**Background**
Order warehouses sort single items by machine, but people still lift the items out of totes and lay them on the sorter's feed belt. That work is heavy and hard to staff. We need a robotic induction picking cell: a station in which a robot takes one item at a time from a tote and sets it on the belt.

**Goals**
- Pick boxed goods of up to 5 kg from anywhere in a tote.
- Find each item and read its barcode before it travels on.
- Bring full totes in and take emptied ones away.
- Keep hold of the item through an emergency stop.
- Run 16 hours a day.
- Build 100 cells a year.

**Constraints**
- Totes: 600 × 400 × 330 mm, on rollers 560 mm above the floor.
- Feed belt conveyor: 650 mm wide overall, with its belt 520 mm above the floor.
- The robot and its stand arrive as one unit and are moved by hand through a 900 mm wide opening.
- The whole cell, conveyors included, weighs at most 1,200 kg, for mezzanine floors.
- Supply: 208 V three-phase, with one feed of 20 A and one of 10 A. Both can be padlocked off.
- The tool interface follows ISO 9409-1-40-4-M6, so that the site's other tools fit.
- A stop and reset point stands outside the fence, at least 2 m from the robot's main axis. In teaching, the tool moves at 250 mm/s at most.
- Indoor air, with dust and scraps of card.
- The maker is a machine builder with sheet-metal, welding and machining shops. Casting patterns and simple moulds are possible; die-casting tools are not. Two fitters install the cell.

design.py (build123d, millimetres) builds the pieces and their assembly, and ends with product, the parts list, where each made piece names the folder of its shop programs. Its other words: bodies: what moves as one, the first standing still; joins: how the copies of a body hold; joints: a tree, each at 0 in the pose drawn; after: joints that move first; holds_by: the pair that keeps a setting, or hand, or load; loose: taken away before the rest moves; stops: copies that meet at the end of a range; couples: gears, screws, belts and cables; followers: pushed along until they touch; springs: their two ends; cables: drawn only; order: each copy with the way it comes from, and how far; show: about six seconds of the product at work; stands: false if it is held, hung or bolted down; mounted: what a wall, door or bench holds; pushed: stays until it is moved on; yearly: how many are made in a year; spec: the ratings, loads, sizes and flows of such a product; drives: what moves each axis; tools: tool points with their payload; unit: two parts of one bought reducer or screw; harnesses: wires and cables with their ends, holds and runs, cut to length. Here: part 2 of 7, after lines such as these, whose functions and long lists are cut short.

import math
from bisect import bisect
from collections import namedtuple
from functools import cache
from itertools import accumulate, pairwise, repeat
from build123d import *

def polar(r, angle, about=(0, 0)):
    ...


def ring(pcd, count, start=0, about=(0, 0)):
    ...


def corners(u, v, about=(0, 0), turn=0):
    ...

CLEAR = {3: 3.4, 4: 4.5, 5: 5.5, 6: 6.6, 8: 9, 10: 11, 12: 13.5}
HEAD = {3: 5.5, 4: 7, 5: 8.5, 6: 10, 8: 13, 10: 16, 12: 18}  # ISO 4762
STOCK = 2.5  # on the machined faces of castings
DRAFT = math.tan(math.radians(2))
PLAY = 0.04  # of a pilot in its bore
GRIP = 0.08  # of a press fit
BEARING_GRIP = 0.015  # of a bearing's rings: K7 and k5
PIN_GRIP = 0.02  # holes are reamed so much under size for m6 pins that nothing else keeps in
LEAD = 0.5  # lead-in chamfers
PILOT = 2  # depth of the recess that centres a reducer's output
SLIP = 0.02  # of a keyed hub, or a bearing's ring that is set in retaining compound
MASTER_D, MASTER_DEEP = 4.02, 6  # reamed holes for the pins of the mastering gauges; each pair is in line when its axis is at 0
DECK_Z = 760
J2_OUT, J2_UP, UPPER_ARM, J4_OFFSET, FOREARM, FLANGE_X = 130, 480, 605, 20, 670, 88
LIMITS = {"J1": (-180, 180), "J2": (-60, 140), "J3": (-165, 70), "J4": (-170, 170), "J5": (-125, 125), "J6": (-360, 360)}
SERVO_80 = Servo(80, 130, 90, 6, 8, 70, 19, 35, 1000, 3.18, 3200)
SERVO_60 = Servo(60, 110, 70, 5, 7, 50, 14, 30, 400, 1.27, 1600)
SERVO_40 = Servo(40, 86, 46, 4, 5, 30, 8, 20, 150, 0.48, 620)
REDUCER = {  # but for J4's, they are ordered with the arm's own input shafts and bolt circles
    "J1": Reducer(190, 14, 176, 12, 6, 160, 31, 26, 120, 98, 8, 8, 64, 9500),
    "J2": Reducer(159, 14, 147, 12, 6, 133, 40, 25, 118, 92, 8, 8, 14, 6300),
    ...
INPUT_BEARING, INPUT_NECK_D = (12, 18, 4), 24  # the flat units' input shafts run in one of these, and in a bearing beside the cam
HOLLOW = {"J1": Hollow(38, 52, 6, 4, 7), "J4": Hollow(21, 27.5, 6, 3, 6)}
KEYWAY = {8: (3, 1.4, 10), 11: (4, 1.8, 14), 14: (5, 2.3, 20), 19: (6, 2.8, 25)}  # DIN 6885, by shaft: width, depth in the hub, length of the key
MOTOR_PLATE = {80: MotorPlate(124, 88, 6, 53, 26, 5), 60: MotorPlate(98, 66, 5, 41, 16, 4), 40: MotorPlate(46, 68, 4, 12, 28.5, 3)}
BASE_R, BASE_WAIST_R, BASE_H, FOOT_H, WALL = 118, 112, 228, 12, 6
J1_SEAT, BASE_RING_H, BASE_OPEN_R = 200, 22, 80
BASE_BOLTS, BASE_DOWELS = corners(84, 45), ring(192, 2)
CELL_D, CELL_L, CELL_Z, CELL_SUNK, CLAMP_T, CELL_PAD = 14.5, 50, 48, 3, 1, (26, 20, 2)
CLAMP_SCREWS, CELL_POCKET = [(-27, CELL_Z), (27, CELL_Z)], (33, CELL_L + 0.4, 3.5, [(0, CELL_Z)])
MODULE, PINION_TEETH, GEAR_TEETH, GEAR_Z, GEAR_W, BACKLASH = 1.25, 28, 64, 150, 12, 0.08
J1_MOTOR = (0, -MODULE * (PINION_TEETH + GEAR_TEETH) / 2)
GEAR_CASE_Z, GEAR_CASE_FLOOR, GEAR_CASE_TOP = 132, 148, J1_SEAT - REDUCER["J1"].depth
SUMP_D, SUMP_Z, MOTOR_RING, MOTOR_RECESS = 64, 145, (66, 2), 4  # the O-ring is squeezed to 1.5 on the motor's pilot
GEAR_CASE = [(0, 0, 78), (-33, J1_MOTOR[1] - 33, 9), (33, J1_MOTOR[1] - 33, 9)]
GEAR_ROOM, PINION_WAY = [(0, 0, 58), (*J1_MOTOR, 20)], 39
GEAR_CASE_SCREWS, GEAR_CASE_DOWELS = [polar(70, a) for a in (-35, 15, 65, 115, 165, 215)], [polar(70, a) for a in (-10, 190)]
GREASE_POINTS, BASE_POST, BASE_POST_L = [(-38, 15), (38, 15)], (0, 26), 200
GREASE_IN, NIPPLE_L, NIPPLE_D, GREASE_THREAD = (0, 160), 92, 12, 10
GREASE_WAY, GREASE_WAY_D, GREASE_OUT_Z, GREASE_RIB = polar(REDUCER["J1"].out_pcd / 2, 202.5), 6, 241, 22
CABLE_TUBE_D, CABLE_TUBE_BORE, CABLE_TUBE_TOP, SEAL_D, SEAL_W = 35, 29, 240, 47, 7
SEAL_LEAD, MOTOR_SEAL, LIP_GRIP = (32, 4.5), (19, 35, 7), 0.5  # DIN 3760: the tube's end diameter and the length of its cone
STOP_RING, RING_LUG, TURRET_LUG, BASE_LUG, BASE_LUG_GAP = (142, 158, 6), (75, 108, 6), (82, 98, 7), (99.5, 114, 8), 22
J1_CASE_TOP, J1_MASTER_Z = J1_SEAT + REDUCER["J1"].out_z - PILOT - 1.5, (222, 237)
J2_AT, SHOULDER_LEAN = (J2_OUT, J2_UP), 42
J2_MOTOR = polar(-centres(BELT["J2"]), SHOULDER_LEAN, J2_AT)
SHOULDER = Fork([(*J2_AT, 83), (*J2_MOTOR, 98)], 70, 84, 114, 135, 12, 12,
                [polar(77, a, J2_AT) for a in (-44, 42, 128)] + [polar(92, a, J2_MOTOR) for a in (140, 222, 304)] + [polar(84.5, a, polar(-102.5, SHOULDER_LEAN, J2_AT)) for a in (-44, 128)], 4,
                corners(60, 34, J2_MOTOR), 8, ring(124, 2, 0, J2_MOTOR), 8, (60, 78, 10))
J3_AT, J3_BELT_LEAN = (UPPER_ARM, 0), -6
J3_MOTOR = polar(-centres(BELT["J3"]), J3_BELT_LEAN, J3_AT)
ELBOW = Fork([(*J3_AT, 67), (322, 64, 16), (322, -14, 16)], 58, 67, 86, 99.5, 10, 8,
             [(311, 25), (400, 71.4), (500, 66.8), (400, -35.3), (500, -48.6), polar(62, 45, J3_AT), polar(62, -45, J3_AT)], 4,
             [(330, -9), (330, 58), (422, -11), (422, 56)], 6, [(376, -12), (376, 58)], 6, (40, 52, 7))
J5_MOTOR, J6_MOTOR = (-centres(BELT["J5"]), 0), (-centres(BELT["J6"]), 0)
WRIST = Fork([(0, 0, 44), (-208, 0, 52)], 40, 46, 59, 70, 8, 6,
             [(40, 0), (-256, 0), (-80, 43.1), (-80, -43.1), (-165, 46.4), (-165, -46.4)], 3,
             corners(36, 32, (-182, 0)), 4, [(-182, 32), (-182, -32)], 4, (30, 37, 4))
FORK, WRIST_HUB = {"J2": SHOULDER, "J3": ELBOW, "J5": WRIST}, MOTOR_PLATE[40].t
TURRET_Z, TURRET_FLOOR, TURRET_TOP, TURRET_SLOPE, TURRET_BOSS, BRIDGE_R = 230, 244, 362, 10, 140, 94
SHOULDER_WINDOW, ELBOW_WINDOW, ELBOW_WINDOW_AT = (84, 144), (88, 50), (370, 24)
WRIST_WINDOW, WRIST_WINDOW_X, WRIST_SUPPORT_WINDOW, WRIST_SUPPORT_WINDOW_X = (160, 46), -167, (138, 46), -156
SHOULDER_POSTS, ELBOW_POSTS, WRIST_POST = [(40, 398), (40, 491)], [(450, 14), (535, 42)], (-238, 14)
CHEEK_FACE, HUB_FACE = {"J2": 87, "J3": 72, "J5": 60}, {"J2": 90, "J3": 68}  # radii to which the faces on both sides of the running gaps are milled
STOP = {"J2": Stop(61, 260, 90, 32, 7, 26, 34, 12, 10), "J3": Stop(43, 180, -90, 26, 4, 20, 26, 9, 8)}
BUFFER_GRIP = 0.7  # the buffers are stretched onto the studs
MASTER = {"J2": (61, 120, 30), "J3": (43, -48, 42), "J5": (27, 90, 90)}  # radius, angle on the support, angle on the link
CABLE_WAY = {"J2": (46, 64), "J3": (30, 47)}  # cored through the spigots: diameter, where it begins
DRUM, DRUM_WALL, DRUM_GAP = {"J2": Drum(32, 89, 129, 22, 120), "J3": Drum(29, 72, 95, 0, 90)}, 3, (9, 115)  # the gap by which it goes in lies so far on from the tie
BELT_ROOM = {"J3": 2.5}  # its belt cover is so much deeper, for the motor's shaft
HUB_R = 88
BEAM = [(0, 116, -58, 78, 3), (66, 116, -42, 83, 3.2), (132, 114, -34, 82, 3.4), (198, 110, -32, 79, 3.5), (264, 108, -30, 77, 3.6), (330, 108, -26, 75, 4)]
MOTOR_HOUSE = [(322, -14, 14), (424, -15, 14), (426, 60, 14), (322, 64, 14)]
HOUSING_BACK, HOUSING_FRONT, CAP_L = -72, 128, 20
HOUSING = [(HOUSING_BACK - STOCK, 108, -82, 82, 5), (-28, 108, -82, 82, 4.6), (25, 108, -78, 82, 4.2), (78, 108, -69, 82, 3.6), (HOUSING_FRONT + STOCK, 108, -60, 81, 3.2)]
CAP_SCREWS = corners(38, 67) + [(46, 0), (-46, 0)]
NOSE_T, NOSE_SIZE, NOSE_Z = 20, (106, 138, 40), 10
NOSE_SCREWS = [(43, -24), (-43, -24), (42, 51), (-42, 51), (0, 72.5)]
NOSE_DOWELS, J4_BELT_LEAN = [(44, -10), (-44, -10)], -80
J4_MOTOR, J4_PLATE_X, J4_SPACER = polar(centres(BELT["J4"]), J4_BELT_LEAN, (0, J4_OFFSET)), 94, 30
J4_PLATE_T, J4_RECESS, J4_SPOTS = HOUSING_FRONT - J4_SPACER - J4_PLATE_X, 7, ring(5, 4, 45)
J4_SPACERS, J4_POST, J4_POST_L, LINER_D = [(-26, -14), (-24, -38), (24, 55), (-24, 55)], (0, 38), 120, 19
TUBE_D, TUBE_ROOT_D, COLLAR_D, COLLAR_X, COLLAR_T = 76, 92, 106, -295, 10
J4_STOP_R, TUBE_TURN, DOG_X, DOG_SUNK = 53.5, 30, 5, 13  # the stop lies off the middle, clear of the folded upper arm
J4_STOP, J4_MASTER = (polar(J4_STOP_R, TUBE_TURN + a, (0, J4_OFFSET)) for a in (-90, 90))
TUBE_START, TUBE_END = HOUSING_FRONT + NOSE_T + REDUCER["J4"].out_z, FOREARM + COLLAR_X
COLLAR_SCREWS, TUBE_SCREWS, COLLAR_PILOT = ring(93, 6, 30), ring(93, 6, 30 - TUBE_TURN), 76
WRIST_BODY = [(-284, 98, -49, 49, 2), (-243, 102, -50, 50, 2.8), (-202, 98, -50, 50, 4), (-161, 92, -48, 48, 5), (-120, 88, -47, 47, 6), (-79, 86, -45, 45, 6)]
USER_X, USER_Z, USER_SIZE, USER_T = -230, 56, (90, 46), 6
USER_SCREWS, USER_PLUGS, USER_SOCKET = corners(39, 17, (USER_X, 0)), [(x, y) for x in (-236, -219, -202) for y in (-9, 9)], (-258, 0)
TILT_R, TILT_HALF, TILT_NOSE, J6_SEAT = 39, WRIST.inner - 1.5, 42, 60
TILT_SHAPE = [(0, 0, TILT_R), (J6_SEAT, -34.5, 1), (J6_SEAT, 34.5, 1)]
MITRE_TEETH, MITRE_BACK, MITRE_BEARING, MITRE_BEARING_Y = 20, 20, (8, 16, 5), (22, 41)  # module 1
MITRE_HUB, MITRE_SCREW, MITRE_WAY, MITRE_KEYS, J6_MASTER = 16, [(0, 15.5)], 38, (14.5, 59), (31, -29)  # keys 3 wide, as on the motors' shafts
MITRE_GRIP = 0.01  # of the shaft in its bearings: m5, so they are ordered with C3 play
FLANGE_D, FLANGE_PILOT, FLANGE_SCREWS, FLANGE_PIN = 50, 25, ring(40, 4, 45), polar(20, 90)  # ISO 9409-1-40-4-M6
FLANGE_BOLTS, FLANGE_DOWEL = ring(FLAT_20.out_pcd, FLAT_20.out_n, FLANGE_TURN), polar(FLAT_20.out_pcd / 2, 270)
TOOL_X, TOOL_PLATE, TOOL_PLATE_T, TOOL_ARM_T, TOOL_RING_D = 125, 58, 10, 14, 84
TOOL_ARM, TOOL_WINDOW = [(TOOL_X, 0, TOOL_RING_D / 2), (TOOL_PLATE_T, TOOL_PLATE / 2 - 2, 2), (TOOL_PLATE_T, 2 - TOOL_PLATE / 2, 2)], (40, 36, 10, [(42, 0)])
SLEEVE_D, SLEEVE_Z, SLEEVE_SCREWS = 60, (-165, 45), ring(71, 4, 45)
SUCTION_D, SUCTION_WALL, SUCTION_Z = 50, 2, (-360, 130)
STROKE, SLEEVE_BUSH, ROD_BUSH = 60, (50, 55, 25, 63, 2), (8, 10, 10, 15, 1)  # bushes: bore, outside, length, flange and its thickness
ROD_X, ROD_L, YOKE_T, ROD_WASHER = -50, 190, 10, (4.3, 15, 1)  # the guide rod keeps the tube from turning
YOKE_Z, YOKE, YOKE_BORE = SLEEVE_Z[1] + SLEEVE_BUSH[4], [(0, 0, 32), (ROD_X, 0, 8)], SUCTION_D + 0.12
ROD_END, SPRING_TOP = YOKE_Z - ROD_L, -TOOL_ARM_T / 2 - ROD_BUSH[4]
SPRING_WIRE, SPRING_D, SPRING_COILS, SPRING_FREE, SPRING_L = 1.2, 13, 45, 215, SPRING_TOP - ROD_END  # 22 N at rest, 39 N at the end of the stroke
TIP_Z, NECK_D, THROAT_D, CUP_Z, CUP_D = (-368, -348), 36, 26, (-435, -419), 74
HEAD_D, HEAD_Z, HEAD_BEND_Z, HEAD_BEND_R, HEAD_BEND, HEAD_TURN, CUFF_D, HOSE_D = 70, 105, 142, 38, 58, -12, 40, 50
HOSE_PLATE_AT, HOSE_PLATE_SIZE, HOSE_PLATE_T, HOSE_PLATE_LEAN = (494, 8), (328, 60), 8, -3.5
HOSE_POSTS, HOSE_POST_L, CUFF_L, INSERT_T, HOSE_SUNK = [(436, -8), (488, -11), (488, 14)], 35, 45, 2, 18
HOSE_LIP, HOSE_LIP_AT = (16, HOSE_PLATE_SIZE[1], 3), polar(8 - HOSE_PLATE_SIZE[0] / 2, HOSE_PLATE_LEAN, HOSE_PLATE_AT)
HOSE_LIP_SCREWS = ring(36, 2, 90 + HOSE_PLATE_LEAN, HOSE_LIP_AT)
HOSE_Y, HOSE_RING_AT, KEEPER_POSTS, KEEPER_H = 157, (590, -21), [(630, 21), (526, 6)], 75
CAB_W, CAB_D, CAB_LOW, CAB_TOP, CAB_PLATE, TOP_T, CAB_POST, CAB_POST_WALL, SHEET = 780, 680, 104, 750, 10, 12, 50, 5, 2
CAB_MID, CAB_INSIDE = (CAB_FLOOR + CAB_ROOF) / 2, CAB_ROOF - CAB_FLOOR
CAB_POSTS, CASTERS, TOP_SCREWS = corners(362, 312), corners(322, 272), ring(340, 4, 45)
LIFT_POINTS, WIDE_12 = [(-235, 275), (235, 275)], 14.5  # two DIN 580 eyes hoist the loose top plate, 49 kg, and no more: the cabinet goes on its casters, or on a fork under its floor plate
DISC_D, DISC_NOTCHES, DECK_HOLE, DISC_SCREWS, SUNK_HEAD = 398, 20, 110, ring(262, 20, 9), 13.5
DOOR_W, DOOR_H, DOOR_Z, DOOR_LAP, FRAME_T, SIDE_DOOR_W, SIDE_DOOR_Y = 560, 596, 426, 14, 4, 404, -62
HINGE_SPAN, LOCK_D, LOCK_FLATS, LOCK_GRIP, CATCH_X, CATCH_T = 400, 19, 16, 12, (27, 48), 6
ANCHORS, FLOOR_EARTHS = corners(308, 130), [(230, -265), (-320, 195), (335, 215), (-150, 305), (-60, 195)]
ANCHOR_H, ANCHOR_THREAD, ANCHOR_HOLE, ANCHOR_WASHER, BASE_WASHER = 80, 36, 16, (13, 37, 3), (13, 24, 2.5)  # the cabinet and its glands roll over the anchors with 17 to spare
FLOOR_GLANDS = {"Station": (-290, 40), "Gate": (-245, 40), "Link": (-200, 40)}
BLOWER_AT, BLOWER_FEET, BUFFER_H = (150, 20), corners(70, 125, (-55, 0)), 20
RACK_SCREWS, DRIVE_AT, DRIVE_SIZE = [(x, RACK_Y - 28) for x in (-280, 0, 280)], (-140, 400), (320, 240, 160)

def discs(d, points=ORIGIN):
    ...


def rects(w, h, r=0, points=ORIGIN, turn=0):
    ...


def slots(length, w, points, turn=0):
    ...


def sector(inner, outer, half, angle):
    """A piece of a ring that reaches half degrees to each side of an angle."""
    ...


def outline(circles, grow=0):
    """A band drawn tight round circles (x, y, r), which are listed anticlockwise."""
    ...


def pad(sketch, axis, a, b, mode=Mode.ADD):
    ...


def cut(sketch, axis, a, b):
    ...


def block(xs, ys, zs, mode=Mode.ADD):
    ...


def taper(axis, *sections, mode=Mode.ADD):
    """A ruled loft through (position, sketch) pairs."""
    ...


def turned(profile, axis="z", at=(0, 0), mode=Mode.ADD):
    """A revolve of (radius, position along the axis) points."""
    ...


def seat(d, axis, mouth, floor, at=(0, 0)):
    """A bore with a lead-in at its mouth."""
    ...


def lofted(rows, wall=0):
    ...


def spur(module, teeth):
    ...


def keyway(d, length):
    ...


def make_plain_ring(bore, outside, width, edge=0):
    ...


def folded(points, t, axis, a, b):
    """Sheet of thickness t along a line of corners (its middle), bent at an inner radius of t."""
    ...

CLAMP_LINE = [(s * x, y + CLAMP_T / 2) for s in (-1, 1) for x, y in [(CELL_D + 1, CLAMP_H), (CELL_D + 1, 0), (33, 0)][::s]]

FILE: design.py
def make_battery_clamp():
    with BuildPart() as p:
        folded(CLAMP_LINE, CLAMP_T, "z", -10, 10)
        cut(discs(CLEAR[3], [(x, 0) for x, _ in CLAMP_SCREWS]), "y", 0, CLAMP_T)
    return p.part


def make_gear_case():
    s = SERVO_80
    with BuildPart() as p:
        pad(outline(GEAR_CASE), "z", GEAR_CASE_Z, GEAR_CASE_TOP)
        cut(outline(GEAR_ROOM), "z", GEAR_CASE_FLOOR, GEAR_CASE_TOP)
        cut(discs(SUMP_D), "z", SUMP_Z, GEAR_CASE_FLOOR)
        seat(s.pilot, "z", GEAR_CASE_Z, GEAR_CASE_Z + MOTOR_RECESS, J1_MOTOR)
        cut(discs(PINION_WAY, [J1_MOTOR]), "z", GEAR_CASE_Z, GEAR_CASE_FLOOR)
        seat(CABLE_TUBE_D, "z", GEAR_CASE_Z, GEAR_CASE_FLOOR)
        cut(discs(s.m, ring(s.pcd, 4, 45, J1_MOTOR)), "z", GEAR_CASE_Z, GEAR_CASE_Z + 11)
        cut(discs(6, GREASE_POINTS), "z", GEAR_CASE_Z, GEAR_CASE_FLOOR)
        cut(discs(GREASE_THREAD, [GREASE_IN]), "x", 0, BASE_R)
        cut(discs(5, [BASE_POST]), "z", GEAR_CASE_Z, GEAR_CASE_Z + 8)
        cut(discs(CLEAR[5], GEAR_CASE_SCREWS), "z", GEAR_CASE_Z, GEAR_CASE_TOP)
        cut(discs(5, GEAR_CASE_DOWELS), "z", GEAR_CASE_TOP - 8, GEAR_CASE_TOP)  # they set the gears' centre distance
    return p.part


def make_pinion():
    bore = SERVO_80.shaft
    with BuildPart() as p:
        pad(spur(MODULE, PINION_TEETH), "z", 0, GEAR_W + 2)
        cut(discs(bore + PLAY), "z", 0, GEAR_W + 2)
        keyway(bore, GEAR_W + 2)
    return p.part


def make_centre_gear():
    h = HOLLOW["J1"]
    with BuildPart() as p:
        pad(spur(MODULE, GEAR_TEETH), "z", 0, GEAR_W + PILOT)
        cut(discs(h.bore), "z", 0, GEAR_W)
        seat(REDUCER["J1"].shaft, "z", GEAR_W + PILOT, GEAR_W)
        cut(discs(CLEAR[h.m], ring(h.pcd, h.n)), "z", 0, GEAR_W)
    return p.part


def make_cable_tube():
    """Only its foot has the press size; above that it is h11 for the seal, whose lip rides up the cone at its top."""
    foot, r, inside, length = (CABLE_TUBE_D + GRIP) / 2, (CABLE_TUBE_D - PLAY) / 2, CABLE_TUBE_BORE / 2, CABLE_TUBE_TOP - GEAR_CASE_Z
    held, (end, cone) = SUMP_Z - GEAR_CASE_Z, SEAL_LEAD
    with BuildPart() as p:
        turned([(inside + 0.4, 0), (foot - 0.3, 0), (foot, LEAD), (foot, held), (r, held + 1), (r, length - cone), (end / 2, length), (inside + 0.4, length), (inside, length - 0.4), (inside, 0.4)])
    return p.part


def make_j1_stop_ring():
    bore, outside, t = STOP_RING
    with BuildPart() as p:
        pad(discs(outside), "z", 0, t)
        pad(sector(*RING_LUG, 90), "z", 0, t)
        fillet([e for e in p.edges().filter_by(Axis.Z) if abs(math.hypot(e.center().X, e.center().Y) - outside / 2) < 0.01 and e.center().Y > bore / 2], 2)
        cut(discs(bore), "z", 0, t)
    return p.part


# ======== Forks: cheeks, supports and covers of shoulder, elbow and wrist
def cheek(f, side, stock=0):
    """A tray that opens away from the arm's middle, as cast."""
    low, top = f.inner - stock, f.rim + STOCK
    taper("y", (side * low, outline(f.shape, DRAFT * (f.rim - low))), (side * top, outline(f.shape, -DRAFT * STOCK)))
    deep = top - f.floor - STOCK
    taper("y", (side * (f.floor + STOCK), outline(f.shape, -f.wall - DRAFT * deep - 2)), (side * (f.floor + STOCK + 2), outline(f.shape, -f.wall - DRAFT * deep)), (side * top, outline(f.shape, -f.wall)), mode=Mode.SUBTRACT)


def cheek_stock(joint, axis_at):
    """On the drive cheek's inner face, where the next link turns past it."""
    f = FORK[joint]
    pad(outline(f.shape, DRAFT * (f.rim - f.inner)) & discs(2 * CHEEK_FACE[joint], [axis_at]), "y", -f.inner, STOCK - f.inner)


def machine_rim(f, side):
    cut(outline(f.shape, 1), "y", side * f.rim, side * (f.rim + STOCK))
    cut(discs(f.m, f.screws), "y", side * (f.rim - 2.75 * f.m), side * f.rim)


def spot_face(f, side, sketch):
    cut(sketch, "y", side * f.floor, side * (f.rim + STOCK))


def motor_seat(s, at, turn):
    return rects(MOTOR_PLATE[s.frame].w + 5, MOTOR_PLATE[s.frame].h + 2, 7, [at], turn)


def machine_motor_seat(f, side, s, at, turn):
    plate = MOTOR_PLATE[s.frame]
    spot_face(f, side, motor_seat(s, at, turn))
    cut(discs(plate.m, corners(plate.u, plate.v, at, turn)), "y", side * f.floor, side * (f.floor - 3.4 * plate.m))


def machine_fork(joint, axis_at):
    """The drive side takes the reducer's output, the other side the support. The cheek's inner face and the output's pilot are milled in one set-up."""
    f, r = FORK[joint], REDUCER[joint]
    machine_rim(f, -1)
    cut(discs(2 * CHEEK_FACE[joint] + 2, [axis_at]), "y", -f.inner, STOCK - f.inner)
    seat(r.out_d, "y", -f.inner, -f.inner - PILOT, axis_at)
    spot_face(f, -1, discs(r.out_pcd + HEAD[r.out_m] + 5, [axis_at]))
    cut(discs(CLEAR[r.out_m], ring(r.out_pcd, r.out_n, 0, axis_at)), "y", -f.floor, -f.inner)
    cut(discs(r.shaft + 7, [axis_at]), "y", -f.floor, -f.inner)
    cut(outline(f.shape, 3), "y", f.inner, f.inner + STOCK)
    cut(discs(f.bolt_m, f.bolts), "y", f.inner - 3 * f.bolt_m, f.inner)
    cut(discs(f.dowel_d, f.dowels), "y", f.inner - 1.25 * f.dowel_d - 1, f.inner)


def support_casting(f, window, window_at):
    with BuildPart() as p:
        cheek(f, 1, STOCK)
        taper("y", (f.inner - STOCK, rects(*window, 8, [window_at])), (f.floor + STOCK, rects(window[0] + 1.5, window[1] + 1.5, 8.75, [window_at])), mode=Mode.SUBTRACT)
    return p.part


def stop_place(joint, axis_at):
    return polar(STOP[joint].radius, STOP[joint].angle, axis_at)


def master_place(joint, axis_at=None):
    """On the support, or without its axis on the link."""
    radius, support, link = MASTER[joint]
    return polar(radius, support, axis_at) if axis_at else polar(radius, link)


def machine_support(joint, axis_at, posts=()):
    f = FORK[joint]
    _, outside, width = f.bearing
    cut(outline(f.shape, 5), "y", f.inner - STOCK, f.inner)
    machine_rim(f, 1)
    seat(outside - BEARING_GRIP, "y", f.inner, f.inner + width, axis_at)
    cut(discs(outside - 3, [axis_at]), "y", f.inner, f.floor + STOCK)
    spot_face(f, 1, discs(HEAD[f.bolt_m] + 2.5, f.bolts))
    cut(discs(CLEAR[f.bolt_m], f.bolts), "y", f.inner, f.floor)
    cut(discs(f.dowel_d + 0.02, f.dowels), "y", f.inner, f.floor + STOCK)
    cut(discs(MASTER_D, [master_place(joint, axis_at)]), "y", f.inner, f.floor + STOCK)
    if posts:
        spot_face(f, 1, discs(12.5, posts))
        cut(discs(5, posts), "y", f.inner, f.floor)
    if joint in STOP:
        s, at = STOP[joint], stop_place(joint, axis_at)
        seat(s.foot, "y", f.inner, f.inner + s.sunk, at)
        spot_face(f, 1, discs(HEAD[s.m] + 2, [at]))
        cut(discs(CLEAR[s.m], [at]), "y", f.inner, f.floor)


def stop_pin(joint):
    """It stands on z = 0, the support's inner face."""
    s = STOP[joint]
    foot, nose, top = (s.foot - PLAY) / 2, s.nose / 2, s.deep + 0.5
    with BuildPart() as p:
        turned([(0, -s.sunk), (foot - LEAD, -s.sunk), (foot, LEAD - s.sunk), (foot, 1), (nose, 1), (nose, top - LEAD), (nose - LEAD, top), (0, top)])
        cut(discs(s.m), "z", -s.sunk, top)
    return p.part


def make_j2_stop_pin():
    return stop_pin("J2")


def make_j3_stop_pin():
    return stop_pin("J3")


def make_stop_buffer(s):
    return make_plain_ring(s.nose - BUFFER_GRIP, s.buffer, s.deep - 0.5)


def spigot_stock(f):
    r, low, top = f.bearing[0] / 2 + STOCK + 2, f.inner - 3, f.inner + f.bearing[2] + STOCK
    turned([(0, low), (r + DRAFT * (top - low), low), (r, top), (0, top)], "y")


def stop_groove(joint, less=0):
    """The buffer meets its ends 2 degrees past the range."""
    s, (low, high) = STOP[joint], LIMITS[joint]
    with BuildSketch() as groove:
        with BuildLine(mode=Mode.PRIVATE) as line:
            CenterArc((0, 0), s.radius, s.angle - s.link + low - 1, high - low + 2)
        SlotArc(line.wire(), s.buffer + 2 - 2 * less)
    return groove.sketch


def machine_spigot(joint):
    """The support bearing's seat has no shoulder: the ring slides to its own place, and retaining compound holds it there. The stop pin runs in the arc groove."""
    f = FORK[joint]
    bore, top, half, hub = f.bearing[0] - SLIP, f.inner + f.bearing[2], f.inner - 2, HUB_FACE[joint]
    turned([(0, top), (bore / 2 - LEAD, top), (bore / 2, top - LEAD), (bore / 2, half), (hub, half), (hub, top + 5), (0, top + 5)], "y", mode=Mode.SUBTRACT)
    cut(discs(2 * hub), "y", -half - STOCK, -half)  # both faces of the hub are milled
    cut(stop_groove(joint), "y", f.inner - 2 - STOP[joint].deep, f.inner)
    cut(discs(MASTER_D, [master_place(joint)]), "y", f.inner - 2 - MASTER_DEEP, f.inner)


def spigot_liner(joint):
    """It keeps the harness off the cast bore, and ends in the drum that the harness winds on; its flange lies on the spigot's end, at z = 0."""
    f, (d, start), drum = FORK[joint], CABLE_WAY[joint], DRUM[joint]
    end, r, flange, (near, far) = f.inner + f.bearing[2], d / 2 - 0.8, f.bearing[0] / 2 - 1, DRUM_GAP
    low, floor, top, tie = start - 4 - end, drum.low - end, drum.top - end, drum.tie_y - end
    with BuildPart() as p:
        turned([(r - 2, low), (r, low), (r, 0), (flange, 0), (flange, floor), (drum.r, floor), (drum.r, top), (drum.r - DRUM_WALL, top), (drum.r - DRUM_WALL, floor + 2), (r + 1, floor + 2), (r - 2, floor - 2)])
        fillet(p.faces().sort_by(Axis.Z)[0].inner_wires()[0].edges(), 1.5)
        cut(sector(r + 2, drum.r + 1, (far - near) / 2, (far + near) / 2 - drum.tie), "z", tie - 9, top)
        cut(sector(r + 2, drum.r + 1, 3.5, -drum.tie), "z", tie - 7, tie - 4.5)  # for the tie
        fillet([e for e in p.edges().filter_by(Axis.Z).filter_by(GeomType.LINE) if e.center().Z > tie - 9 and 12 < e.length < top - tie + 10], 1.2)
    return p.part


def make_j2_liner():
    return spigot_liner("J2")


def make_j3_liner():
    return spigot_liner("J3")


@cache
def side_cover(joint, deeper=0):
    f, t = FORK[joint], 2.5
    f = f._replace(cover=f.cover + deeper, bevel=f.bevel + deeper)
    with BuildPart() as room:
        taper("y", (f.rim, outline(f.shape, -t)), (f.cover - f.bevel - 1.5, outline(f.shape, -t)), (f.cover - t, outline(f.shape, -f.bevel - 1.5)))
        cut(discs(HEAD[f.m] + 4, f.screws), "y", f.rim, f.cover)  # screw bosses
    with BuildPart() as p:
        pad(outline(f.shape), "y", f.rim, f.cover)
        chamfer(p.faces().sort_by(Axis.Y)[-1].edges(), f.bevel)
        fillet([e for e in p.edges() if e.bounding_box().size.Y < 0.01 and e.center().Y > f.rim + 1], 0.8 * f.bevel)
        add(room.part, mode=Mode.SUBTRACT)
        cut(discs(HEAD[f.m] + 1, f.screws), "y", f.cover - f.bevel - 1, f.cover)
        cut(discs(CLEAR[f.m], f.screws), "y", f.rim, f.cover)
    return p.part


def far_cover(joint):
    with BuildPart() as p:
        mirror(side_cover(joint, BELT_ROOM.get(joint, 0)), about=Plane.XZ)
    return p.part


def make_shoulder_cable_cover():
    return side_cover("J2")


def make_shoulder_belt_cover():
    return far_cover("J2")


def make_elbow_cable_cover():
    with BuildPart() as p:
        add(side_cover("J3"))
        cut(discs(16, HOSE_POSTS), "y", ELBOW.rim, ELBOW.cover)
    return p.part


def make_elbow_belt_cover():
    return far_cover("J3")


def make_j6_belt_cover():
    return side_cover("J5")


def make_j5_belt_cover():
    return far_cover("J5")


# ======== Turret
def drum(r, low, top, edge):
    with BuildPart() as p:
        pad(discs(2 * r), "z", low, top + r)
        split(bisect_by=Plane((0, 0, top), z_dir=(-math.tan(math.radians(TURRET_SLOPE)), 0, 1)), keep=Keep.BOTTOM)
        fillet(p.faces().sort_by(Axis.Z)[-1].edges(), edge)
    return p.part


@cache
def turret_skin():
    f, r = SHOULDER, REDUCER["J1"]
    with BuildPart() as p:
        add(drum(BASE_R, TURRET_Z - STOCK, TURRET_TOP, 14))
        block((-BASE_R - 1, BASE_R + 1), (1 - f.rim, f.rim - 1), (0, J2_UP), Mode.INTERSECT)
        pad(discs(TURRET_BOSS + 2 * STOCK), "z", J1_SEAT + r.out_z - PILOT - STOCK, TURRET_Z)
        pad(sector(*TURRET_LUG, 180), "z", J1_CASE_TOP - STOCK, TURRET_Z)
        pad(discs(2 * BRIDGE_R, [J2_MOTOR]), "y", -f.inner - 1, f.inner + STOCK)
        cut(outline(f.shape, 3), "y", f.inner + STOCK, f.cover)
        cheek(f, -1)
        cheek_stock("J2", J2_AT)
    return p.part


@cache
def turret_room():
    f, near = SHOULDER, SHOULDER.inner - 16
    with BuildPart() as p:
        add(drum(BASE_R - 7, TURRET_FLOOR, TURRET_TOP - 7, 8))
        block((-BASE_R, BASE_R), (8 - f.rim, f.rim - 8), (0, J2_UP), Mode.INTERSECT)
        cut(outline(f.shape, 2), "y", 2 - f.inner, -f.cover)
        cut(outline(f.shape, 10), "y", near, f.cover)
        cut(slots(BASE_R, GREASE_RIB, [(GREASE_WAY[0] + (GREASE_RIB - BASE_R) / 2, GREASE_WAY[1])]), "z", TURRET_FLOOR, GREASE_OUT_Z + GREASE_RIB / 2)  # rib for the grease outlet
        pad(discs(2 * BRIDGE_R - 14, [J2_MOTOR]), "y", -f.inner - 2, near)
        pad(rects(*SHOULDER_WINDOW, 12, [J2_MOTOR]), "y", 0, f.inner + 8)
        pad(rects(SERVO_80.frame + 8, SERVO_80.frame + 4, 6, [J2_MOTOR], SHOULDER_LEAN), "y", -f.floor - 8, 0)
        pad(discs(SEAL_D - 2 * STOCK), "z", J1_SEAT + 16, TURRET_FLOOR)
    return p.part


GREASE_OUT = (GREASE_WAY[1], GREASE_OUT_Z)


def make_turret():
    r, face = REDUCER["J1"], J1_SEAT + REDUCER["J1"].out_z
    with BuildPart() as p:
        add(turret_skin())
        add(turret_room(), mode=Mode.SUBTRACT)
        machine_fork("J2", J2_AT)
        machine_motor_seat(SHOULDER, -1, SERVO_80, J2_MOTOR, SHOULDER_LEAN)
        cut(discs(3 * BASE_R) - discs(TURRET_BOSS) - sector(*TURRET_LUG, 180), "z", J1_CASE_TOP, TURRET_Z)
        cut(discs(TURRET_BOSS), "z", J1_CASE_TOP, face - PILOT)
        cut(discs(3 * BASE_R), "z", J1_CASE_TOP - STOCK, J1_CASE_TOP)
        seat(r.out_d, "z", face - PILOT, face)
        seat(SEAL_D, "z", face, face + SEAL_W + 1)
        cut(discs(r.out_m, ring(r.out_pcd, r.out_n)), "z", face, TURRET_FLOOR + 1)
        cut(discs(MASTER_D, [(0, J1_MASTER_Z[1])]), "x", BASE_R - MASTER_DEEP, BASE_R)
        cut(discs(GREASE_WAY_D, [GREASE_WAY]), "z", face, GREASE_OUT_Z)
        cut(discs(GREASE_THREAD - 1, [GREASE_OUT]), "x", -BASE_R, GREASE_WAY[0] + GREASE_WAY_D / 2 + 1)
        cut(discs(GREASE_THREAD, [GREASE_OUT]), "x", -BASE_R, 16 - BASE_R)
    return p.part


def make_shoulder_support():
    with BuildPart() as p:
        add(support_casting(SHOULDER, SHOULDER_WINDOW, J2_MOTOR))
        machine_support("J2", J2_AT, SHOULDER_POSTS)
    return p.part


# ======== Upper arm
@cache
def upper_arm_skin():
    half, f = SHOULDER.inner - 2 + STOCK, ELBOW
    with BuildPart() as p:
        turned([(0, -half), (HUB_R - 1, -half), (HUB_R + DRAFT * half - 1, 0), (HUB_R - 1, half), (0, half)], "y")
        fillet([e for e in p.edges().filter_by(GeomType.CIRCLE) if abs(e.arc_center.Y) > 1], 2)
        spigot_stock(SHOULDER)
        add(lofted(BEAM))
        pad(outline(MOTOR_HOUSE), "y", -f.inner - 1, f.inner + STOCK)
        cheek(f, -1)
        cheek_stock("J3", J3_AT)
        taper("y", (half - STOP["J2"].deep, stop_groove("J2", STOCK + 0.5)), (half + 1, stop_groove("J2", STOCK)), mode=Mode.SUBTRACT)  # cast in, so that the wall freezes evenly
    return p.part


@cache
def upper_arm_room():
    r, f = REDUCER["J2"], ELBOW
    face, bore, (way_d, way_y) = r.out_z - SHOULDER.inner - PILOT, r.body / 2 - STOCK, CABLE_WAY["J2"]
    with BuildPart() as p:
        add(lofted(BEAM, WALL))
        cut(discs(2 * HUB_R), "y", -76, face + 12)
        turned([(0, -76), (r.od / 2 + 2, -76), (r.od / 2 + 2, face - STOCK), (bore, face - STOCK), (bore, face + 14), (HUB_R - 9, face + 14), (HUB_R - 7, face + 18), (HUB_R - 7, 47), (HUB_R - 10, 50), (40, 50), (33, 60), (27, 60), (way_d / 2, way_y), (way_d / 2, 90), (0, 90)], "y")
        pad(outline(MOTOR_HOUSE, -WALL), "y", -f.inner, f.inner - 14)
        pad(rects(*ELBOW_WINDOW, 10, [ELBOW_WINDOW_AT]), "y", 0, f.inner + 8)
        pad(rects(SERVO_60.frame + 8, SERVO_60.frame + 4, 5, [J3_MOTOR], J3_BELT_LEAN), "y", -f.floor - 8, 0)
    return p.part


def machine_reducer_seat(f, r, thick):
    face = r.out_z - f.inner - PILOT
    cut(discs(r.od + 2), "y", -f.inner, face)
    seat(r.body, "y", face, face + thick)
    cut(discs(r.m, ring(r.pcd, r.n)), "y", face, face + min(thick, 3 * r.m))


def make_upper_arm():
    with BuildPart() as p:
        add(upper_arm_skin())
        add(upper_arm_room(), mode=Mode.SUBTRACT)
        machine_reducer_seat(SHOULDER, REDUCER["J2"], 15)
        machine_spigot("J2")
        machine_fork("J3", J3_AT)
        machine_motor_seat(ELBOW, -1, SERVO_60, J3_MOTOR, J3_BELT_LEAN)
    return p.part


def make_elbow_support():
    with BuildPart() as p:
        add(support_casting(ELBOW, ELBOW_WINDOW, ELBOW_WINDOW_AT))
        machine_support("J3", J3_AT, ELBOW_POSTS)
        spot_face(ELBOW, 1, discs(17, HOSE_POSTS))
        cut(discs(8, HOSE_POSTS), "y", ELBOW.inner, ELBOW.floor)
    return p.part


# ======== Elbow housing and J4 drive
@cache
def elbow_housing_skin():
    half, r = ELBOW.inner - 2 + STOCK, REDUCER["J3"].od / 2 + 7
    with BuildPart() as p:
        add(lofted(HOUSING))
        turned([(0, -half), (r, -half), (r + 3, -10), (r + 3, 10), (r, half), (0, half)], "y")
        spigot_stock(ELBOW)
    return p.part


@cache
def elbow_housing_room():
    r, (way_d, way_y) = REDUCER["J3"], CABLE_WAY["J3"]
    face = r.out_z - ELBOW.inner - PILOT
    with BuildPart() as p:
        add(lofted(HOUSING, 5))
        block((HOUSING_BACK + 14, HOUSING_FRONT - 16), (-60, 60), (-90, 90), Mode.INTERSECT)
        cut(discs(r.od + 14), "y", -60, face + 12)
        cut(discs(r.od + 12), "y", 42, 60)  # wall for the stop groove
        pad(discs(r.body - 2 * STOCK), "y", face - STOCK, 0)
        pad(discs(r.od + 4), "y", -64, face - STOCK)
        turned([(0, 0), (18, 0), (18, 44), (way_d / 2, way_y), (way_d / 2, 75), (0, 75)], "y")
        pad(rects(76, 132, 26), "x", HOUSING_BACK - 10, HOUSING_BACK + 14)
        pad(rects(70, 118, 12, [(0, 6)]), "x", HOUSING_FRONT - 30, HOUSING_FRONT + 10)
    return p.part


def make_elbow_housing():
    with BuildPart() as p:
        add(elbow_housing_skin())
        add(elbow_housing_room(), mode=Mode.SUBTRACT)
        block((HOUSING_BACK, HOUSING_FRONT), (-90, 90), (-90, 90), Mode.INTERSECT)
        machine_reducer_seat(ELBOW, REDUCER["J3"], 13)
        machine_spigot("J3")
        cut(discs(4, CAP_SCREWS), "x", HOUSING_BACK, HOUSING_BACK + 11)
        cut(discs(REDUCER["J4"].body + 2, [(0, J4_OFFSET)]), "x", HOUSING_FRONT - J4_RECESS, HOUSING_FRONT)
        cut(discs(5, NOSE_SCREWS), "x", HOUSING_FRONT - 13, HOUSING_FRONT)
        cut(discs(4, NOSE_DOWELS), "x", HOUSING_FRONT - 7, HOUSING_FRONT)
    return p.part


def make_elbow_cap():
    _, width, z0, z1, n = HOUSING[0]
    dome = lambda wall: [(HOUSING_BACK - (CAP_L - wall) * math.sin(a), width - 2 * (g := wall + 12 * (1 - math.cos(a))), z0 + g, z1 - g, n) for a in (math.radians(20 * k) for k in range(5))]
    with BuildPart() as p:
        add(lofted(dome(0)))
        add(lofted(dome(3)), mode=Mode.SUBTRACT)
        pad(discs(11, CAP_SCREWS), "x", HOUSING_BACK - 9, HOUSING_BACK)
        cut(discs(8, CAP_SCREWS), "x", HOUSING_BACK - CAP_L, HOUSING_BACK - 8)
        cut(discs(CLEAR[4], CAP_SCREWS), "x", HOUSING_BACK - 8, HOUSING_BACK)
    return p.part


def make_j4_nose():
    r, front, axis = REDUCER["J4"], HOUSING_FRONT + NOSE_T, (0, J4_OFFSET)
    with BuildPart() as p:
        pad(rects(*NOSE_SIZE, [(0, NOSE_Z)]), "x", HOUSING_FRONT, front)
        seat(r.body, "x", front, HOUSING_FRONT, axis)
        cut(discs(r.m, ring(r.pcd, r.n, 180 / r.n, axis)), "x", front - 12, front)
        cut(discs(CLEAR[5], NOSE_SCREWS), "x", HOUSING_FRONT, front)
        cut(discs(4, J4_SPACERS), "x", HOUSING_FRONT, HOUSING_FRONT + 10)
        cut(discs(4.02, NOSE_DOWELS), "x", HOUSING_FRONT, HOUSING_FRONT + 7)
        cut(discs(10 - PIN_GRIP, [J4_STOP]), "x", HOUSING_FRONT, front)
        cut(discs(MASTER_D, [J4_MASTER]), "x", front - MASTER_DEEP, front)  # in line with the stop dog
    return p.part


def motor_holes(s, at=(0, 0), turn=0):
    cut(discs(s.pilot + 0.2, [at]), "z", 0, 10)
    cut(discs(s.m, ring(s.pcd, 4, 45 + turn, at)), "z", 0, 10)


def motor_plate(s):
    plate = MOTOR_PLATE[s.frame]
    with BuildPart() as p:
        pad(rects(plate.w, plate.h, 6), "z", 0, plate.t)
        motor_holes(s)
        cut(slots(CLEAR[plate.m] + 3, CLEAR[plate.m], corners(plate.u, plate.v)), "z", 0, plate.t)  # to tighten the belt
    return p.part


def make_j2_motor_plate():
    return motor_plate(SERVO_80)


def make_j3_motor_plate():
    return motor_plate(SERVO_60)


def make_wrist_motor_plate():
    return motor_plate(SERVO_40)


def make_j4_motor_plate():
    with BuildPart() as p:
        pad(rects(66, 114, 10, [(0, 6)]), "z", 0, J4_PLATE_T)
        motor_holes(SERVO_40, J4_MOTOR)
        cut(discs(LINER_D, [(0, J4_OFFSET)]), "z", 0, J4_PLATE_T)
        cut(slots(CLEAR[4] + 1, CLEAR[4], J4_SPACERS, J4_BELT_LEAN), "z", 0, J4_PLATE_T)  # to tighten the belt
        cut(discs(4, [J4_POST]), "z", 0, J4_PLATE_T)
    return p.part


def make_j4_liner():
    r, inside, length = (LINER_D - 2 * PLAY) / 2, LINER_D / 2 - 1.5, TUBE_START + 14 - J4_PLATE_X
    with BuildPart() as p:
        turned([(inside + 1, -2), (r + 3, -2), (r + 3, 0), (r, 0), (r, length - 1), (r - 0.3, length), (inside + 0.4, length), (inside, length - 0.4), (inside, -1)])
    return p.part


# ======== Forearm and wrist
@cache
def forearm_tube_skin():
    r, start, collar = TUBE_D / 2, TUBE_START - PILOT, TUBE_END - COLLAR_T - 1.5
    with BuildPart() as p:
        turned([(0, start - STOCK), (TUBE_ROOT_D / 2, start - STOCK), (TUBE_ROOT_D / 2, start + 12), (r, start + 30), (r, collar - 2), (r + 2, collar), (COLLAR_D / 2, collar), (COLLAR_D / 2, TUBE_END + STOCK),
                (COLLAR_PILOT / 2 + STOCK, TUBE_END + STOCK), (COLLAR_PILOT / 2 + STOCK, TUBE_END + 3 + STOCK), (0, TUBE_END + 3 + STOCK)], "x")
    return p.part


@cache
def forearm_tube_room():
    r = TUBE_D / 2 - 5
    with BuildPart() as p:
        turned([(0, TUBE_START - 10), (11.5, TUBE_START - 10), (11.5, TUBE_START + 10), (r - 4, TUBE_START + 10), (r, TUBE_START + 16), (r, TUBE_END + 14), (0, TUBE_END + 14)], "x")
    return p.part

def make_forearm_tube():
    r, pilot, dog = REDUCER["J4"], (COLLAR_PILOT - PLAY) / 2, [(TUBE_START + DOG_X, 0)]
    with BuildPart() as p:
        add(forearm_tube_skin())
        add(forearm_tube_room(), mode=Mode.SUBTRACT)
        cut(discs(TUBE_ROOT_D + 2), "x", TUBE_START - PILOT - STOCK, TUBE_START - PILOT)
        seat(r.out_d, "x", TUBE_START - PILOT, TUBE_START)
        cut(discs(50, J4_SPOTS), "x", TUBE_START + 8, TUBE_START + 12)
        cut(discs(CLEAR[r.out_m], ring(r.out_pcd, r.out_n)), "x", TUBE_START, TUBE_START + 8)
        turned([(0, TUBE_END + 3), (pilot - LEAD, TUBE_END + 3), (pilot, TUBE_END + 3 - LEAD), (pilot, TUBE_END), (COLLAR_D, TUBE_END), (COLLAR_D, TUBE_END + 9), (0, TUBE_END + 9)], "x", mode=Mode.SUBTRACT)
        cut(discs(CLEAR[5], TUBE_SCREWS), "x", TUBE_END - COLLAR_T - 2, TUBE_END)
        cut(discs(8 - PIN_GRIP, dog), "z", TUBE_ROOT_D / 2 - DOG_SUNK, TUBE_ROOT_D)
    return p.part


@cache
def wrist_housing_skin():
    f = WRIST
    with BuildPart() as p:
        add(lofted(WRIST_BODY))
        turned([(0, COLLAR_X - STOCK), (COLLAR_D / 2, COLLAR_X - STOCK), (COLLAR_D / 2, COLLAR_X + 16), (COLLAR_D / 2 - 8, COLLAR_X + 24), (0, COLLAR_X + 24)], "x")
        pad(rects(*USER_SIZE, 6, [(USER_X, 0)]), "z", 30, USER_Z + STOCK)
        cut(outline(f.shape, 3), "y", f.inner + STOCK, f.cover)
        cheek(f, -1)
        cheek_stock("J5", (0, 0))
    return p.part


@cache
def wrist_housing_room():
    with BuildPart() as p:
        add(lofted(WRIST_BODY, 5))
        block((COLLAR_X + 20, WRIST_BODY[-1][0] - 6), (-31, 26), (-60, 42), Mode.INTERSECT)
        turned([(0, COLLAR_X - 10), (COLLAR_PILOT / 2 - 4, COLLAR_X - 10), (COLLAR_PILOT / 2 - 4, COLLAR_X + 18), (24, COLLAR_X + 30), (0, COLLAR_X + 30)], "x")
        pad(rects(*WRIST_WINDOW, 5, [(WRIST_WINDOW_X, 0)]), "y", -WRIST.floor - 8, WRIST.inner + 8)
    return p.part


def make_wrist_housing():
    with BuildPart() as p:
        add(wrist_housing_skin())
        add(wrist_housing_room(), mode=Mode.SUBTRACT)
        machine_fork("J5", (0, 0))
        cut(discs(INPUT_BEARING[1] + SLIP), "y", -WRIST.floor, -WRIST.inner)
        machine_motor_seat(WRIST, -1, SERVO_40, J5_MOTOR, 0)
        cut(discs(COLLAR_D + 2), "x", COLLAR_X - STOCK, COLLAR_X)
        seat(COLLAR_PILOT, "x", COLLAR_X, COLLAR_X + 4)
        cut(discs(5, COLLAR_SCREWS), "x", COLLAR_X, COLLAR_X + 12.5)
        cut(rects(USER_SIZE[0] + 2, USER_SIZE[1] + 2, 0, [(USER_X, 0)]), "z", USER_Z, USER_Z + STOCK)
        cut(discs(3, USER_SCREWS), "z", USER_Z - 8.5, USER_Z)
    return p.part


def make_wrist_support():
    with BuildPart() as p:
        add(support_casting(WRIST, WRIST_SUPPORT_WINDOW, (WRIST_SUPPORT_WINDOW_X, 0)))
        machine_support("J5", (0, 0))
        machine_motor_seat(WRIST, 1, SERVO_40, J6_MOTOR, 0)
        cut(discs(4, [WRIST_POST]), "y", WRIST.inner, WRIST.floor + STOCK)
    return p.part


def make_user_plate():
    with BuildPart() as p:
        pad(rects(*USER_SIZE, 6, [(USER_X, 0)]), "z", 0, USER_T)
        cut(discs(CLEAR[3], USER_SCREWS), "z", 0, USER_T)
        cut(discs(5, USER_PLUGS), "z", 0, USER_T)
        cut(discs(10, [USER_SOCKET]), "z", 0, USER_T)
    return p.part


def make_tilt_body():
    r, half, spigot, (inner, outer) = REDUCER["J6"], TILT_HALF, (WRIST.bearing[0] - SLIP) / 2, MITRE_BEARING_Y
    top = outer + MITRE_BEARING[2]
    with BuildPart() as p:
        pad(outline(TILT_SHAPE), "y", -half, half)
        cut(discs(2 * r.od), "x", TILT_NOSE, J6_SEAT + 2)
        pad(discs(r.od), "x", TILT_NOSE, J6_SEAT)
        turned([(0, half), (spigot, half), (spigot, top - LEAD), (spigot - LEAD, top), (0, top)], "y")
        machine_reducer_seat(WRIST, REDUCER["J5"], r.depth + 0.5)
        cut(discs(28), "y", -half, inner)
        cut(discs(13), "y", inner, outer)
        cut(discs(MITRE_BEARING[1]), "y", inner, inner + MITRE_BEARING[2])
        seat(MITRE_BEARING[1], "y", top, outer)
        seat(r.body, "x", J6_SEAT, J6_SEAT - r.depth - 0.5)
        cut(discs(MITRE_WAY), "x", 0, J6_SEAT)
        cut(discs(r.m, ring(r.pcd, r.n)), "x", J6_SEAT - 9, J6_SEAT)
        cut(discs(MASTER_D, [master_place("J5")]), "y", half - MASTER_DEEP, half)
        cut(discs(MASTER_D, [J6_MASTER]), "x", TILT_NOSE - MASTER_DEEP, TILT_NOSE)  # for a gauge on the tool flange
    return p.part


def mitre_shaft_blank():
    collar, r, journal = MITRE_BEARING_Y[1] + MITRE_BEARING[2], (MITRE_BEARING[0] - SLIP) / 2, (MITRE_BEARING[0] + MITRE_GRIP) / 2
    with BuildPart() as p:
        turned([(0, 8), (r - LEAD, 8), (r, 8 + LEAD), (r, MITRE_BACK + 1), (journal, MITRE_BEARING_Y[0]), (journal, collar), (r + 1, collar), (r + 1, collar + 4), (r, collar + 4), (r, collar + 20 - LEAD), (r - LEAD, collar + 20), (0, collar + 20)])
    return p.part


MITRE_KEY_W, MITRE_KEY_DEEP, MITRE_KEY_L = KEYWAY[MITRE_BEARING[0]]
MITRE_KEY_TOP = MITRE_BEARING[0] / 2 + MITRE_KEY_DEEP - 0.2


def mitre_keyseats():
    return slots(MITRE_KEY_L, MITRE_KEY_W, [(0, z) for z in MITRE_KEYS], 90)


def make_mitre_shaft():
    with BuildPart() as p:
        add(mitre_shaft_blank())
        cut(mitre_keyseats(), "x", MITRE_KEY_TOP - MITRE_KEY_W, MITRE_KEY_TOP)
    return p.part


def make_tool_flange():
    r = REDUCER["J6"]
    back = J6_SEAT + r.out_z - FLANGE_X
    with BuildPart() as p:
        pad(discs(FLANGE_D), "z", back - PILOT, 0)
        chamfer(p.edges().sort_by(Axis.Z)[-1], LEAD)
        seat(r.out_d, "z", back - PILOT, back)
        seat(FLANGE_PILOT, "z", 0, -6)
        cut(discs(FLANGE_PILOT - 3), "z", back, 0)
        cut(discs(CLEAR[r.out_m], FLANGE_BOLTS), "z", back, 0)
        cut(discs(HEAD[r.out_m] + 0.5, FLANGE_BOLTS), "z", -6, 0)
        cut(discs(6, FLANGE_SCREWS), "z", -13, 0)
        cut(discs(6 - PIN_GRIP, [FLANGE_PIN]), "z", -10, 0)
        cut(discs(4.02, [FLANGE_DOWEL]), "z", back, 0)
    return p.part


# ======== Suction tool and hose support
def make_tool_bracket():
    half, pilot = TOOL_ARM_T / 2, (FLANGE_PILOT - PLAY) / 2
    with BuildPart() as p:
        pad(outline(TOOL_ARM), "z", -half, half)
        block((0, TOOL_PLATE_T), (-TOOL_PLATE, TOOL_PLATE), (-half, half), Mode.SUBTRACT)
        pad(rects(TOOL_PLATE, TOOL_PLATE), "x", 0, TOOL_PLATE_T)
        turned([(0, -3), (pilot - LEAD, -3), (pilot, LEAD - 3), (pilot, 0), (0, 0)], "x")
        cut(rects(*TOOL_WINDOW), "z", -half, half)
        seat(SLEEVE_D, "z", half, -half, (TOOL_X, 0))
        cut(discs(4, [(TOOL_X + x, y) for x, y in SLEEVE_SCREWS]), "z", -half, half)
        cut(discs(ROD_BUSH[1], [(TOOL_X + ROD_X, 0)]), "z", -half, half)
        cut(discs(CLEAR[6], FLANGE_SCREWS), "x", 0, TOOL_PLATE_T)
        cut(discs(6.02, [FLANGE_PIN]), "x", 0, TOOL_PLATE_T)
    return p.part


def make_guide_sleeve():
    (low, top), r, bore, half = SLEEVE_Z, (SLEEVE_D - PLAY) / 2, SLEEVE_BUSH[1] / 2, TOOL_ARM_T / 2
    slim, way, deep = r - 0.3, SUCTION_D / 2 + 1, SLEEVE_BUSH[2]
    with BuildPart() as p:
        turned([(bore + LEAD, low), (slim - LEAD, low), (slim, low + LEAD), (slim, -half - 4), (r, -half - 1), (r, half), (39.5, half), (39.5, half + 5), (slim, half + 5), (slim, top - LEAD), (slim - LEAD, top),
                (bore + LEAD, top), (bore, top - LEAD), (bore, top - deep), (way, top - deep - 2), (way, low + deep + 2), (bore, low + deep), (bore, low + LEAD)])
        cut(discs(CLEAR[4], SLEEVE_SCREWS), "z", half, half + 5)
    return p.part


def make_flanged_bush(size, play):
    """The flange stands on z = 0."""
    bore, outside, length, flange, t = size
    with BuildPart() as p:
        pad(discs(outside + GRIP / 2), "z", t - length, 0)
        pad(discs(flange), "z", 0, t)
        cut(discs(bore + play), "z", t - length, t)
    return p.part


def make_suction_tube():
    with BuildPart() as p:
        pad(discs(SUCTION_D), "z", *SUCTION_Z)
        cut(discs(SUCTION_D - 2 * SUCTION_WALL), "z", *SUCTION_Z)
    return p.part


def make_yoke():
    with BuildPart() as p:
        pad(outline(YOKE), "z", 0, YOKE_T)
        seat(YOKE_BORE, "z", YOKE_T, 0)
        cut(discs(CLEAR[4], [(ROD_X, 0)]), "z", 0, YOKE_T)
    return p.part


def make_guide_rod():
    with BuildPart() as p:
        pad(discs(ROD_BUSH[0]), "z", ROD_END, YOKE_Z)
        cut(discs(4), "z", ROD_END, ROD_END + 13)
        cut(discs(4), "z", YOKE_Z - 13, YOKE_Z)
    return p.part


def make_stroke_spring():
    return make_plain_ring(SPRING_D - 2 * SPRING_WIRE, SPRING_D, SPRING_L)


def make_tip_collar():
    (low, top), bore, neck = TIP_Z, SUCTION_D / 2 + 0.06, NECK_D / 2
    with BuildPart() as p:
        turned([(THROAT_D / 2 + 1.5, low - 10), (neck - 1, low - 10), (neck, low - 8), (neck, low), (26, low), (29.5, low + 5), (29.5, top), (bore + LEAD, top), (bore, top - LEAD), (bore, SUCTION_Z[0] - INSERT_T), (THROAT_D / 2 + 1.5, SUCTION_Z[0] - INSERT_T)])
    return p.part


def make_bellows_insert():
    """Its flange is trapped between the collar and the tube's end."""
    r, top, flange = THROAT_D / 2, SUCTION_Z[0], SUCTION_D / 2 - 0.5
    with BuildPart() as p:
        turned([(r, top - 40), (r + 1.1, top - 40), (r + 1.4, top - 39), (r + 1.4, top - INSERT_T), (flange, top - INSERT_T), (flange, top), (r + 1, top), (r, top - 1)])
    return p.part


def bellows_bore():
    top, neck = TIP_Z[0], NECK_D / 2 - 0.2
    return [(neck, top)] + [(neck + 4.5 * (k % 2), top - 10 - 4.5 * k) for k in range(9)] + [(neck, CUP_Z[1] - 4)]


def make_bellows():
    with BuildPart() as p:
        turned(bellows_bore() + [(r + 2, z) for r, z in bellows_bore()[::-1]])
    return p.part


def make_bellows_clamp():
    bore = NECK_D + 3.2  # squeezes the rubber from 2 to 1.6
    with BuildPart() as p:
        add(make_plain_ring(bore, bore + 1.6, 7))
        block((bore / 2 + 0.1, bore / 2 + 3.5), (-4, 4), (0, 7))
    return p.part


def make_hose_cuff():
    with BuildPart() as p:
        add(make_plain_ring(CUFF_D - 0.2, HOSE_D, CUFF_L))
        add(make_plain_ring(HOSE_D - 1, HOSE_D + 2, 9).moved(Pos(0, 0, 8)))  # band
        pad(discs(9, [(-HOSE_D / 2 - 4, 12.5)]), "y", -10, 10)  # its worm
    return p.part


def cup_profile():
    (low, top), neck = CUP_Z, NECK_D / 2 + 1.8
    return [(CUP_D / 2, low), (CUP_D / 2, low + 2), (neck + 9, top - 7), (neck + 4, top - 4), (neck + 4, top), (neck, top), (neck, top - 4), (neck - 3, top - 4), (neck - 3, top - 7), (neck + 6, top - 9), (CUP_D / 2 - 2, low)]


def make_cup():
    with BuildPart() as p:
        turned(cup_profile())
    return p.part


HEAD_MOUTH = Pos(-HEAD_BEND_R, 0, HEAD_BEND_Z) * Rot(0, -HEAD_BEND, 0) * Pos(HEAD_BEND_R, 0, 0)


def make_tool_head():
    bore, bend = CUFF_D - 6, Axis((-HEAD_BEND_R, 0, HEAD_BEND_Z), (0, -1, 0))
    with BuildPart() as cuff:
        turned([(HEAD_D / 2 - 4, 0), (HEAD_D / 2, 0), (HEAD_D / 2 - 1, 6), (HOSE_D / 2 + 2, 14), (CUFF_D / 2, 14), (CUFF_D / 2, 42), (CUFF_D / 2 - 1, 44), (bore / 2, 44), (bore / 2, 10)])
    with BuildPart() as p:
        turned([(SUCTION_D / 2 + 0.1, HEAD_Z), (HEAD_D / 2 - 2, HEAD_Z), (HEAD_D / 2, HEAD_Z + 2), (HEAD_D / 2, HEAD_BEND_Z), (HEAD_D / 2 - 4, HEAD_BEND_Z), (SUCTION_D / 2 - SUCTION_WALL, SUCTION_Z[1] + 2),
                (SUCTION_D / 2 - SUCTION_WALL, SUCTION_Z[1]), (SUCTION_D / 2 + 0.1, SUCTION_Z[1])])
        revolve(p.faces().sort_by(Axis.Z)[-1], bend, HEAD_BEND)
        add(cuff.part.moved(HEAD_MOUTH))
    return p.part


def make_hose_plate():
    with BuildPart() as p:
        pad(rects(*HOSE_PLATE_SIZE, 4, [HOSE_PLATE_AT], HOSE_PLATE_LEAN), "y", 0, HOSE_PLATE_T)
        with Locations(*(Pos(x, HOSE_PLATE_T, z) * Rot(-90, 0, 0) for x, z in HOSE_POSTS)):
            CounterSinkHole(CLEAR[8] / 2, HOSE_SUNK / 2, counter_sink_angle=90)
        cut(discs(8, KEEPER_POSTS + [HOSE_RING_AT]), "y", 0, HOSE_PLATE_T)
        cut(discs(4, HOSE_LIP_SCREWS), "y", 0, HOSE_PLATE_T)
    return p.part


def make_hose_plate_lip():
    with BuildPart() as p:
        pad(rects(*HOSE_LIP[:2], 4, [HOSE_LIP_AT], HOSE_PLATE_LEAN), "y", 0, HOSE_LIP[2])
        cut(discs(CLEAR[4], HOSE_LIP_SCREWS), "y", 0, HOSE_LIP[2])
    return p.part


def make_hose_keeper():
    (x0, z0), (x1, z1) = KEEPER_POSTS
    with BuildPart() as p:
        pad(outline([(x0, z0, 14), (x1, z1, 18)]), "y", 0, 4)
        cut(discs(CLEAR[6], [(x0 + (x1 - x0) * k, z0 + (z1 - z0) * k) for k in (0.4, 0.6, 0.8)]), "y", 0, 4)
        cut(discs(CLEAR[8], KEEPER_POSTS), "y", 0, 4)
    return p.part


def make_hose_ring():
    high = HOSE_Y - ELBOW.floor - HOSE_POST_L - HOSE_PLATE_T
    with BuildPart() as p:
        add(make_plain_ring(HOSE_D + 8, 86, 22, 5).moved(Pos(-11, 0, high) * Rot(0, 90, 0)))
        pad(discs(14), "z", 0, 9)
        pad(discs(8), "z", -HOSE_PLATE_T, 0)
    return p.part


# ======== Cabinet
def cabinet_plan():
    return outline([(x, y, 22) for x, y in corners(CAB_W / 2 - 22, CAB_D / 2 - 22)])


def base_holes(t, bolt=WIDE_12):
    cut(discs(DECK_HOLE), "z", 0, t)
    cut(rects(SERVO_80.frame + 8, SERVO_80.frame + 8, 9, [J1_MOTOR]), "z", 0, t)  # the J1 motor is changed from inside the cabinet
    cut(discs(bolt, BASE_BOLTS), "z", 0, t)  # wide in deck and top, which nothing lines up with the disc


def make_floor_plate():
    with BuildPart() as p:
        pad(cabinet_plan(), "z", 0, CAB_PLATE)
        cut(discs(12, CASTERS), "z", 0, CAB_PLATE)
        cut(discs(8, [(BLOWER_AT[0] + x, BLOWER_AT[1] + y) for x, y in BLOWER_FEET]), "z", 0, CAB_PLATE)
        cut(discs(6, RACK_SCREWS), "z", 0, CAB_PLATE)
        cut(discs(5, FLOOR_EARTHS), "z", 0, CAB_PLATE)
        cut(discs(ANCHOR_HOLE, ANCHORS), "z", 0, CAB_PLATE)
        cut(discs(20.5, FLOOR_GLANDS.values()), "z", 0, CAB_PLATE)
        cut(discs(CUFF_D + 10, [EXHAUST_AT]), "z", 0, CAB_PLATE)
    return p.part


def make_deck_plate():
    with BuildPart() as p:
        pad(cabinet_plan(), "z", 0, CAB_PLATE)
        base_holes(CAB_PLATE)
        cut(discs(CLEAR[10], TOP_SCREWS), "z", 0, CAB_PLATE)
        cut(discs(WIDE_12, LIFT_POINTS), "z", 0, CAB_PLATE)  # the eyes' shanks pass, so that their collars seat on the top plate
    return p.part


def make_top_plate():
    with BuildPart() as p:
        pad(cabinet_plan(), "z", 0, TOP_T)
        base_holes(TOP_T)
        cut(discs(10, TOP_SCREWS), "z", 0, TOP_T)
        cut(discs(12, LIFT_POINTS), "z", 0, TOP_T)
        cut(discs(6, DISC_SCREWS), "z", 0, TOP_T)
    return p.part


def make_mounting_disc():
    t = DECK_Z - CAB_TOP
    with BuildPart() as p:
        with BuildSketch():
            Circle(DISC_D / 2)
            with PolarLocations(DISC_D / 2, DISC_NOTCHES):
                SlotOverall(36, 10, mode=Mode.SUBTRACT)
        extrude(amount=t)
        base_holes(t, CLEAR[12])
        cut(discs(8.02, BASE_DOWELS), "z", 0, t)  # the disc alone takes the base's dowels
        with Locations(*(Pos(*at, t) for at in DISC_SCREWS)):
            CounterSinkHole(CLEAR[6] / 2, SUNK_HEAD / 2, counter_sink_angle=90)
    return p.part


def box_tube(w, h, wall, length):
    pad(rects(w, h, 2 * wall), "z", 0, length)
    cut(rects(w - 2 * wall, h - 2 * wall, wall), "z", 0, length)


PANEL_SCREW_Z = (-250, 250)


def make_cabinet_post():
    with BuildPart() as p:
        box_tube(CAB_POST, CAB_POST, CAB_POST_WALL, CAB_INSIDE)
        for axis in "xy":
            cut(discs(5, [(0, CAB_INSIDE / 2 + z) for z in PANEL_SCREW_Z]), axis, 0, CAB_POST)
    return p.part


def door_frame(width, door_w, door_x):
    with BuildPart() as p:
        pad(rects(width, CAB_INSIDE, 0, [(0, CAB_MID)]), "z", 0, FRAME_T)
        cut(rects(door_w - 2 * DOOR_LAP, DOOR_H - 2 * DOOR_LAP, 6, [(door_x, DOOR_Z)]), "z", 0, FRAME_T)
    return p.part


def make_front_frame():
    return door_frame(2 * CAB_POSTS[0][0] - CAB_POST, DOOR_W, 0)


def make_side_frame():
    return door_frame(2 * CAB_POSTS[0][1] - CAB_POST, SIDE_DOOR_W, SIDE_DOOR_Y)


def lock_hole(at):
    cut(discs(LOCK_D + 0.2, [at]) & rects(2 * LOCK_D, LOCK_FLATS + 0.2, 0, [at]), "z", -SHEET, 0)
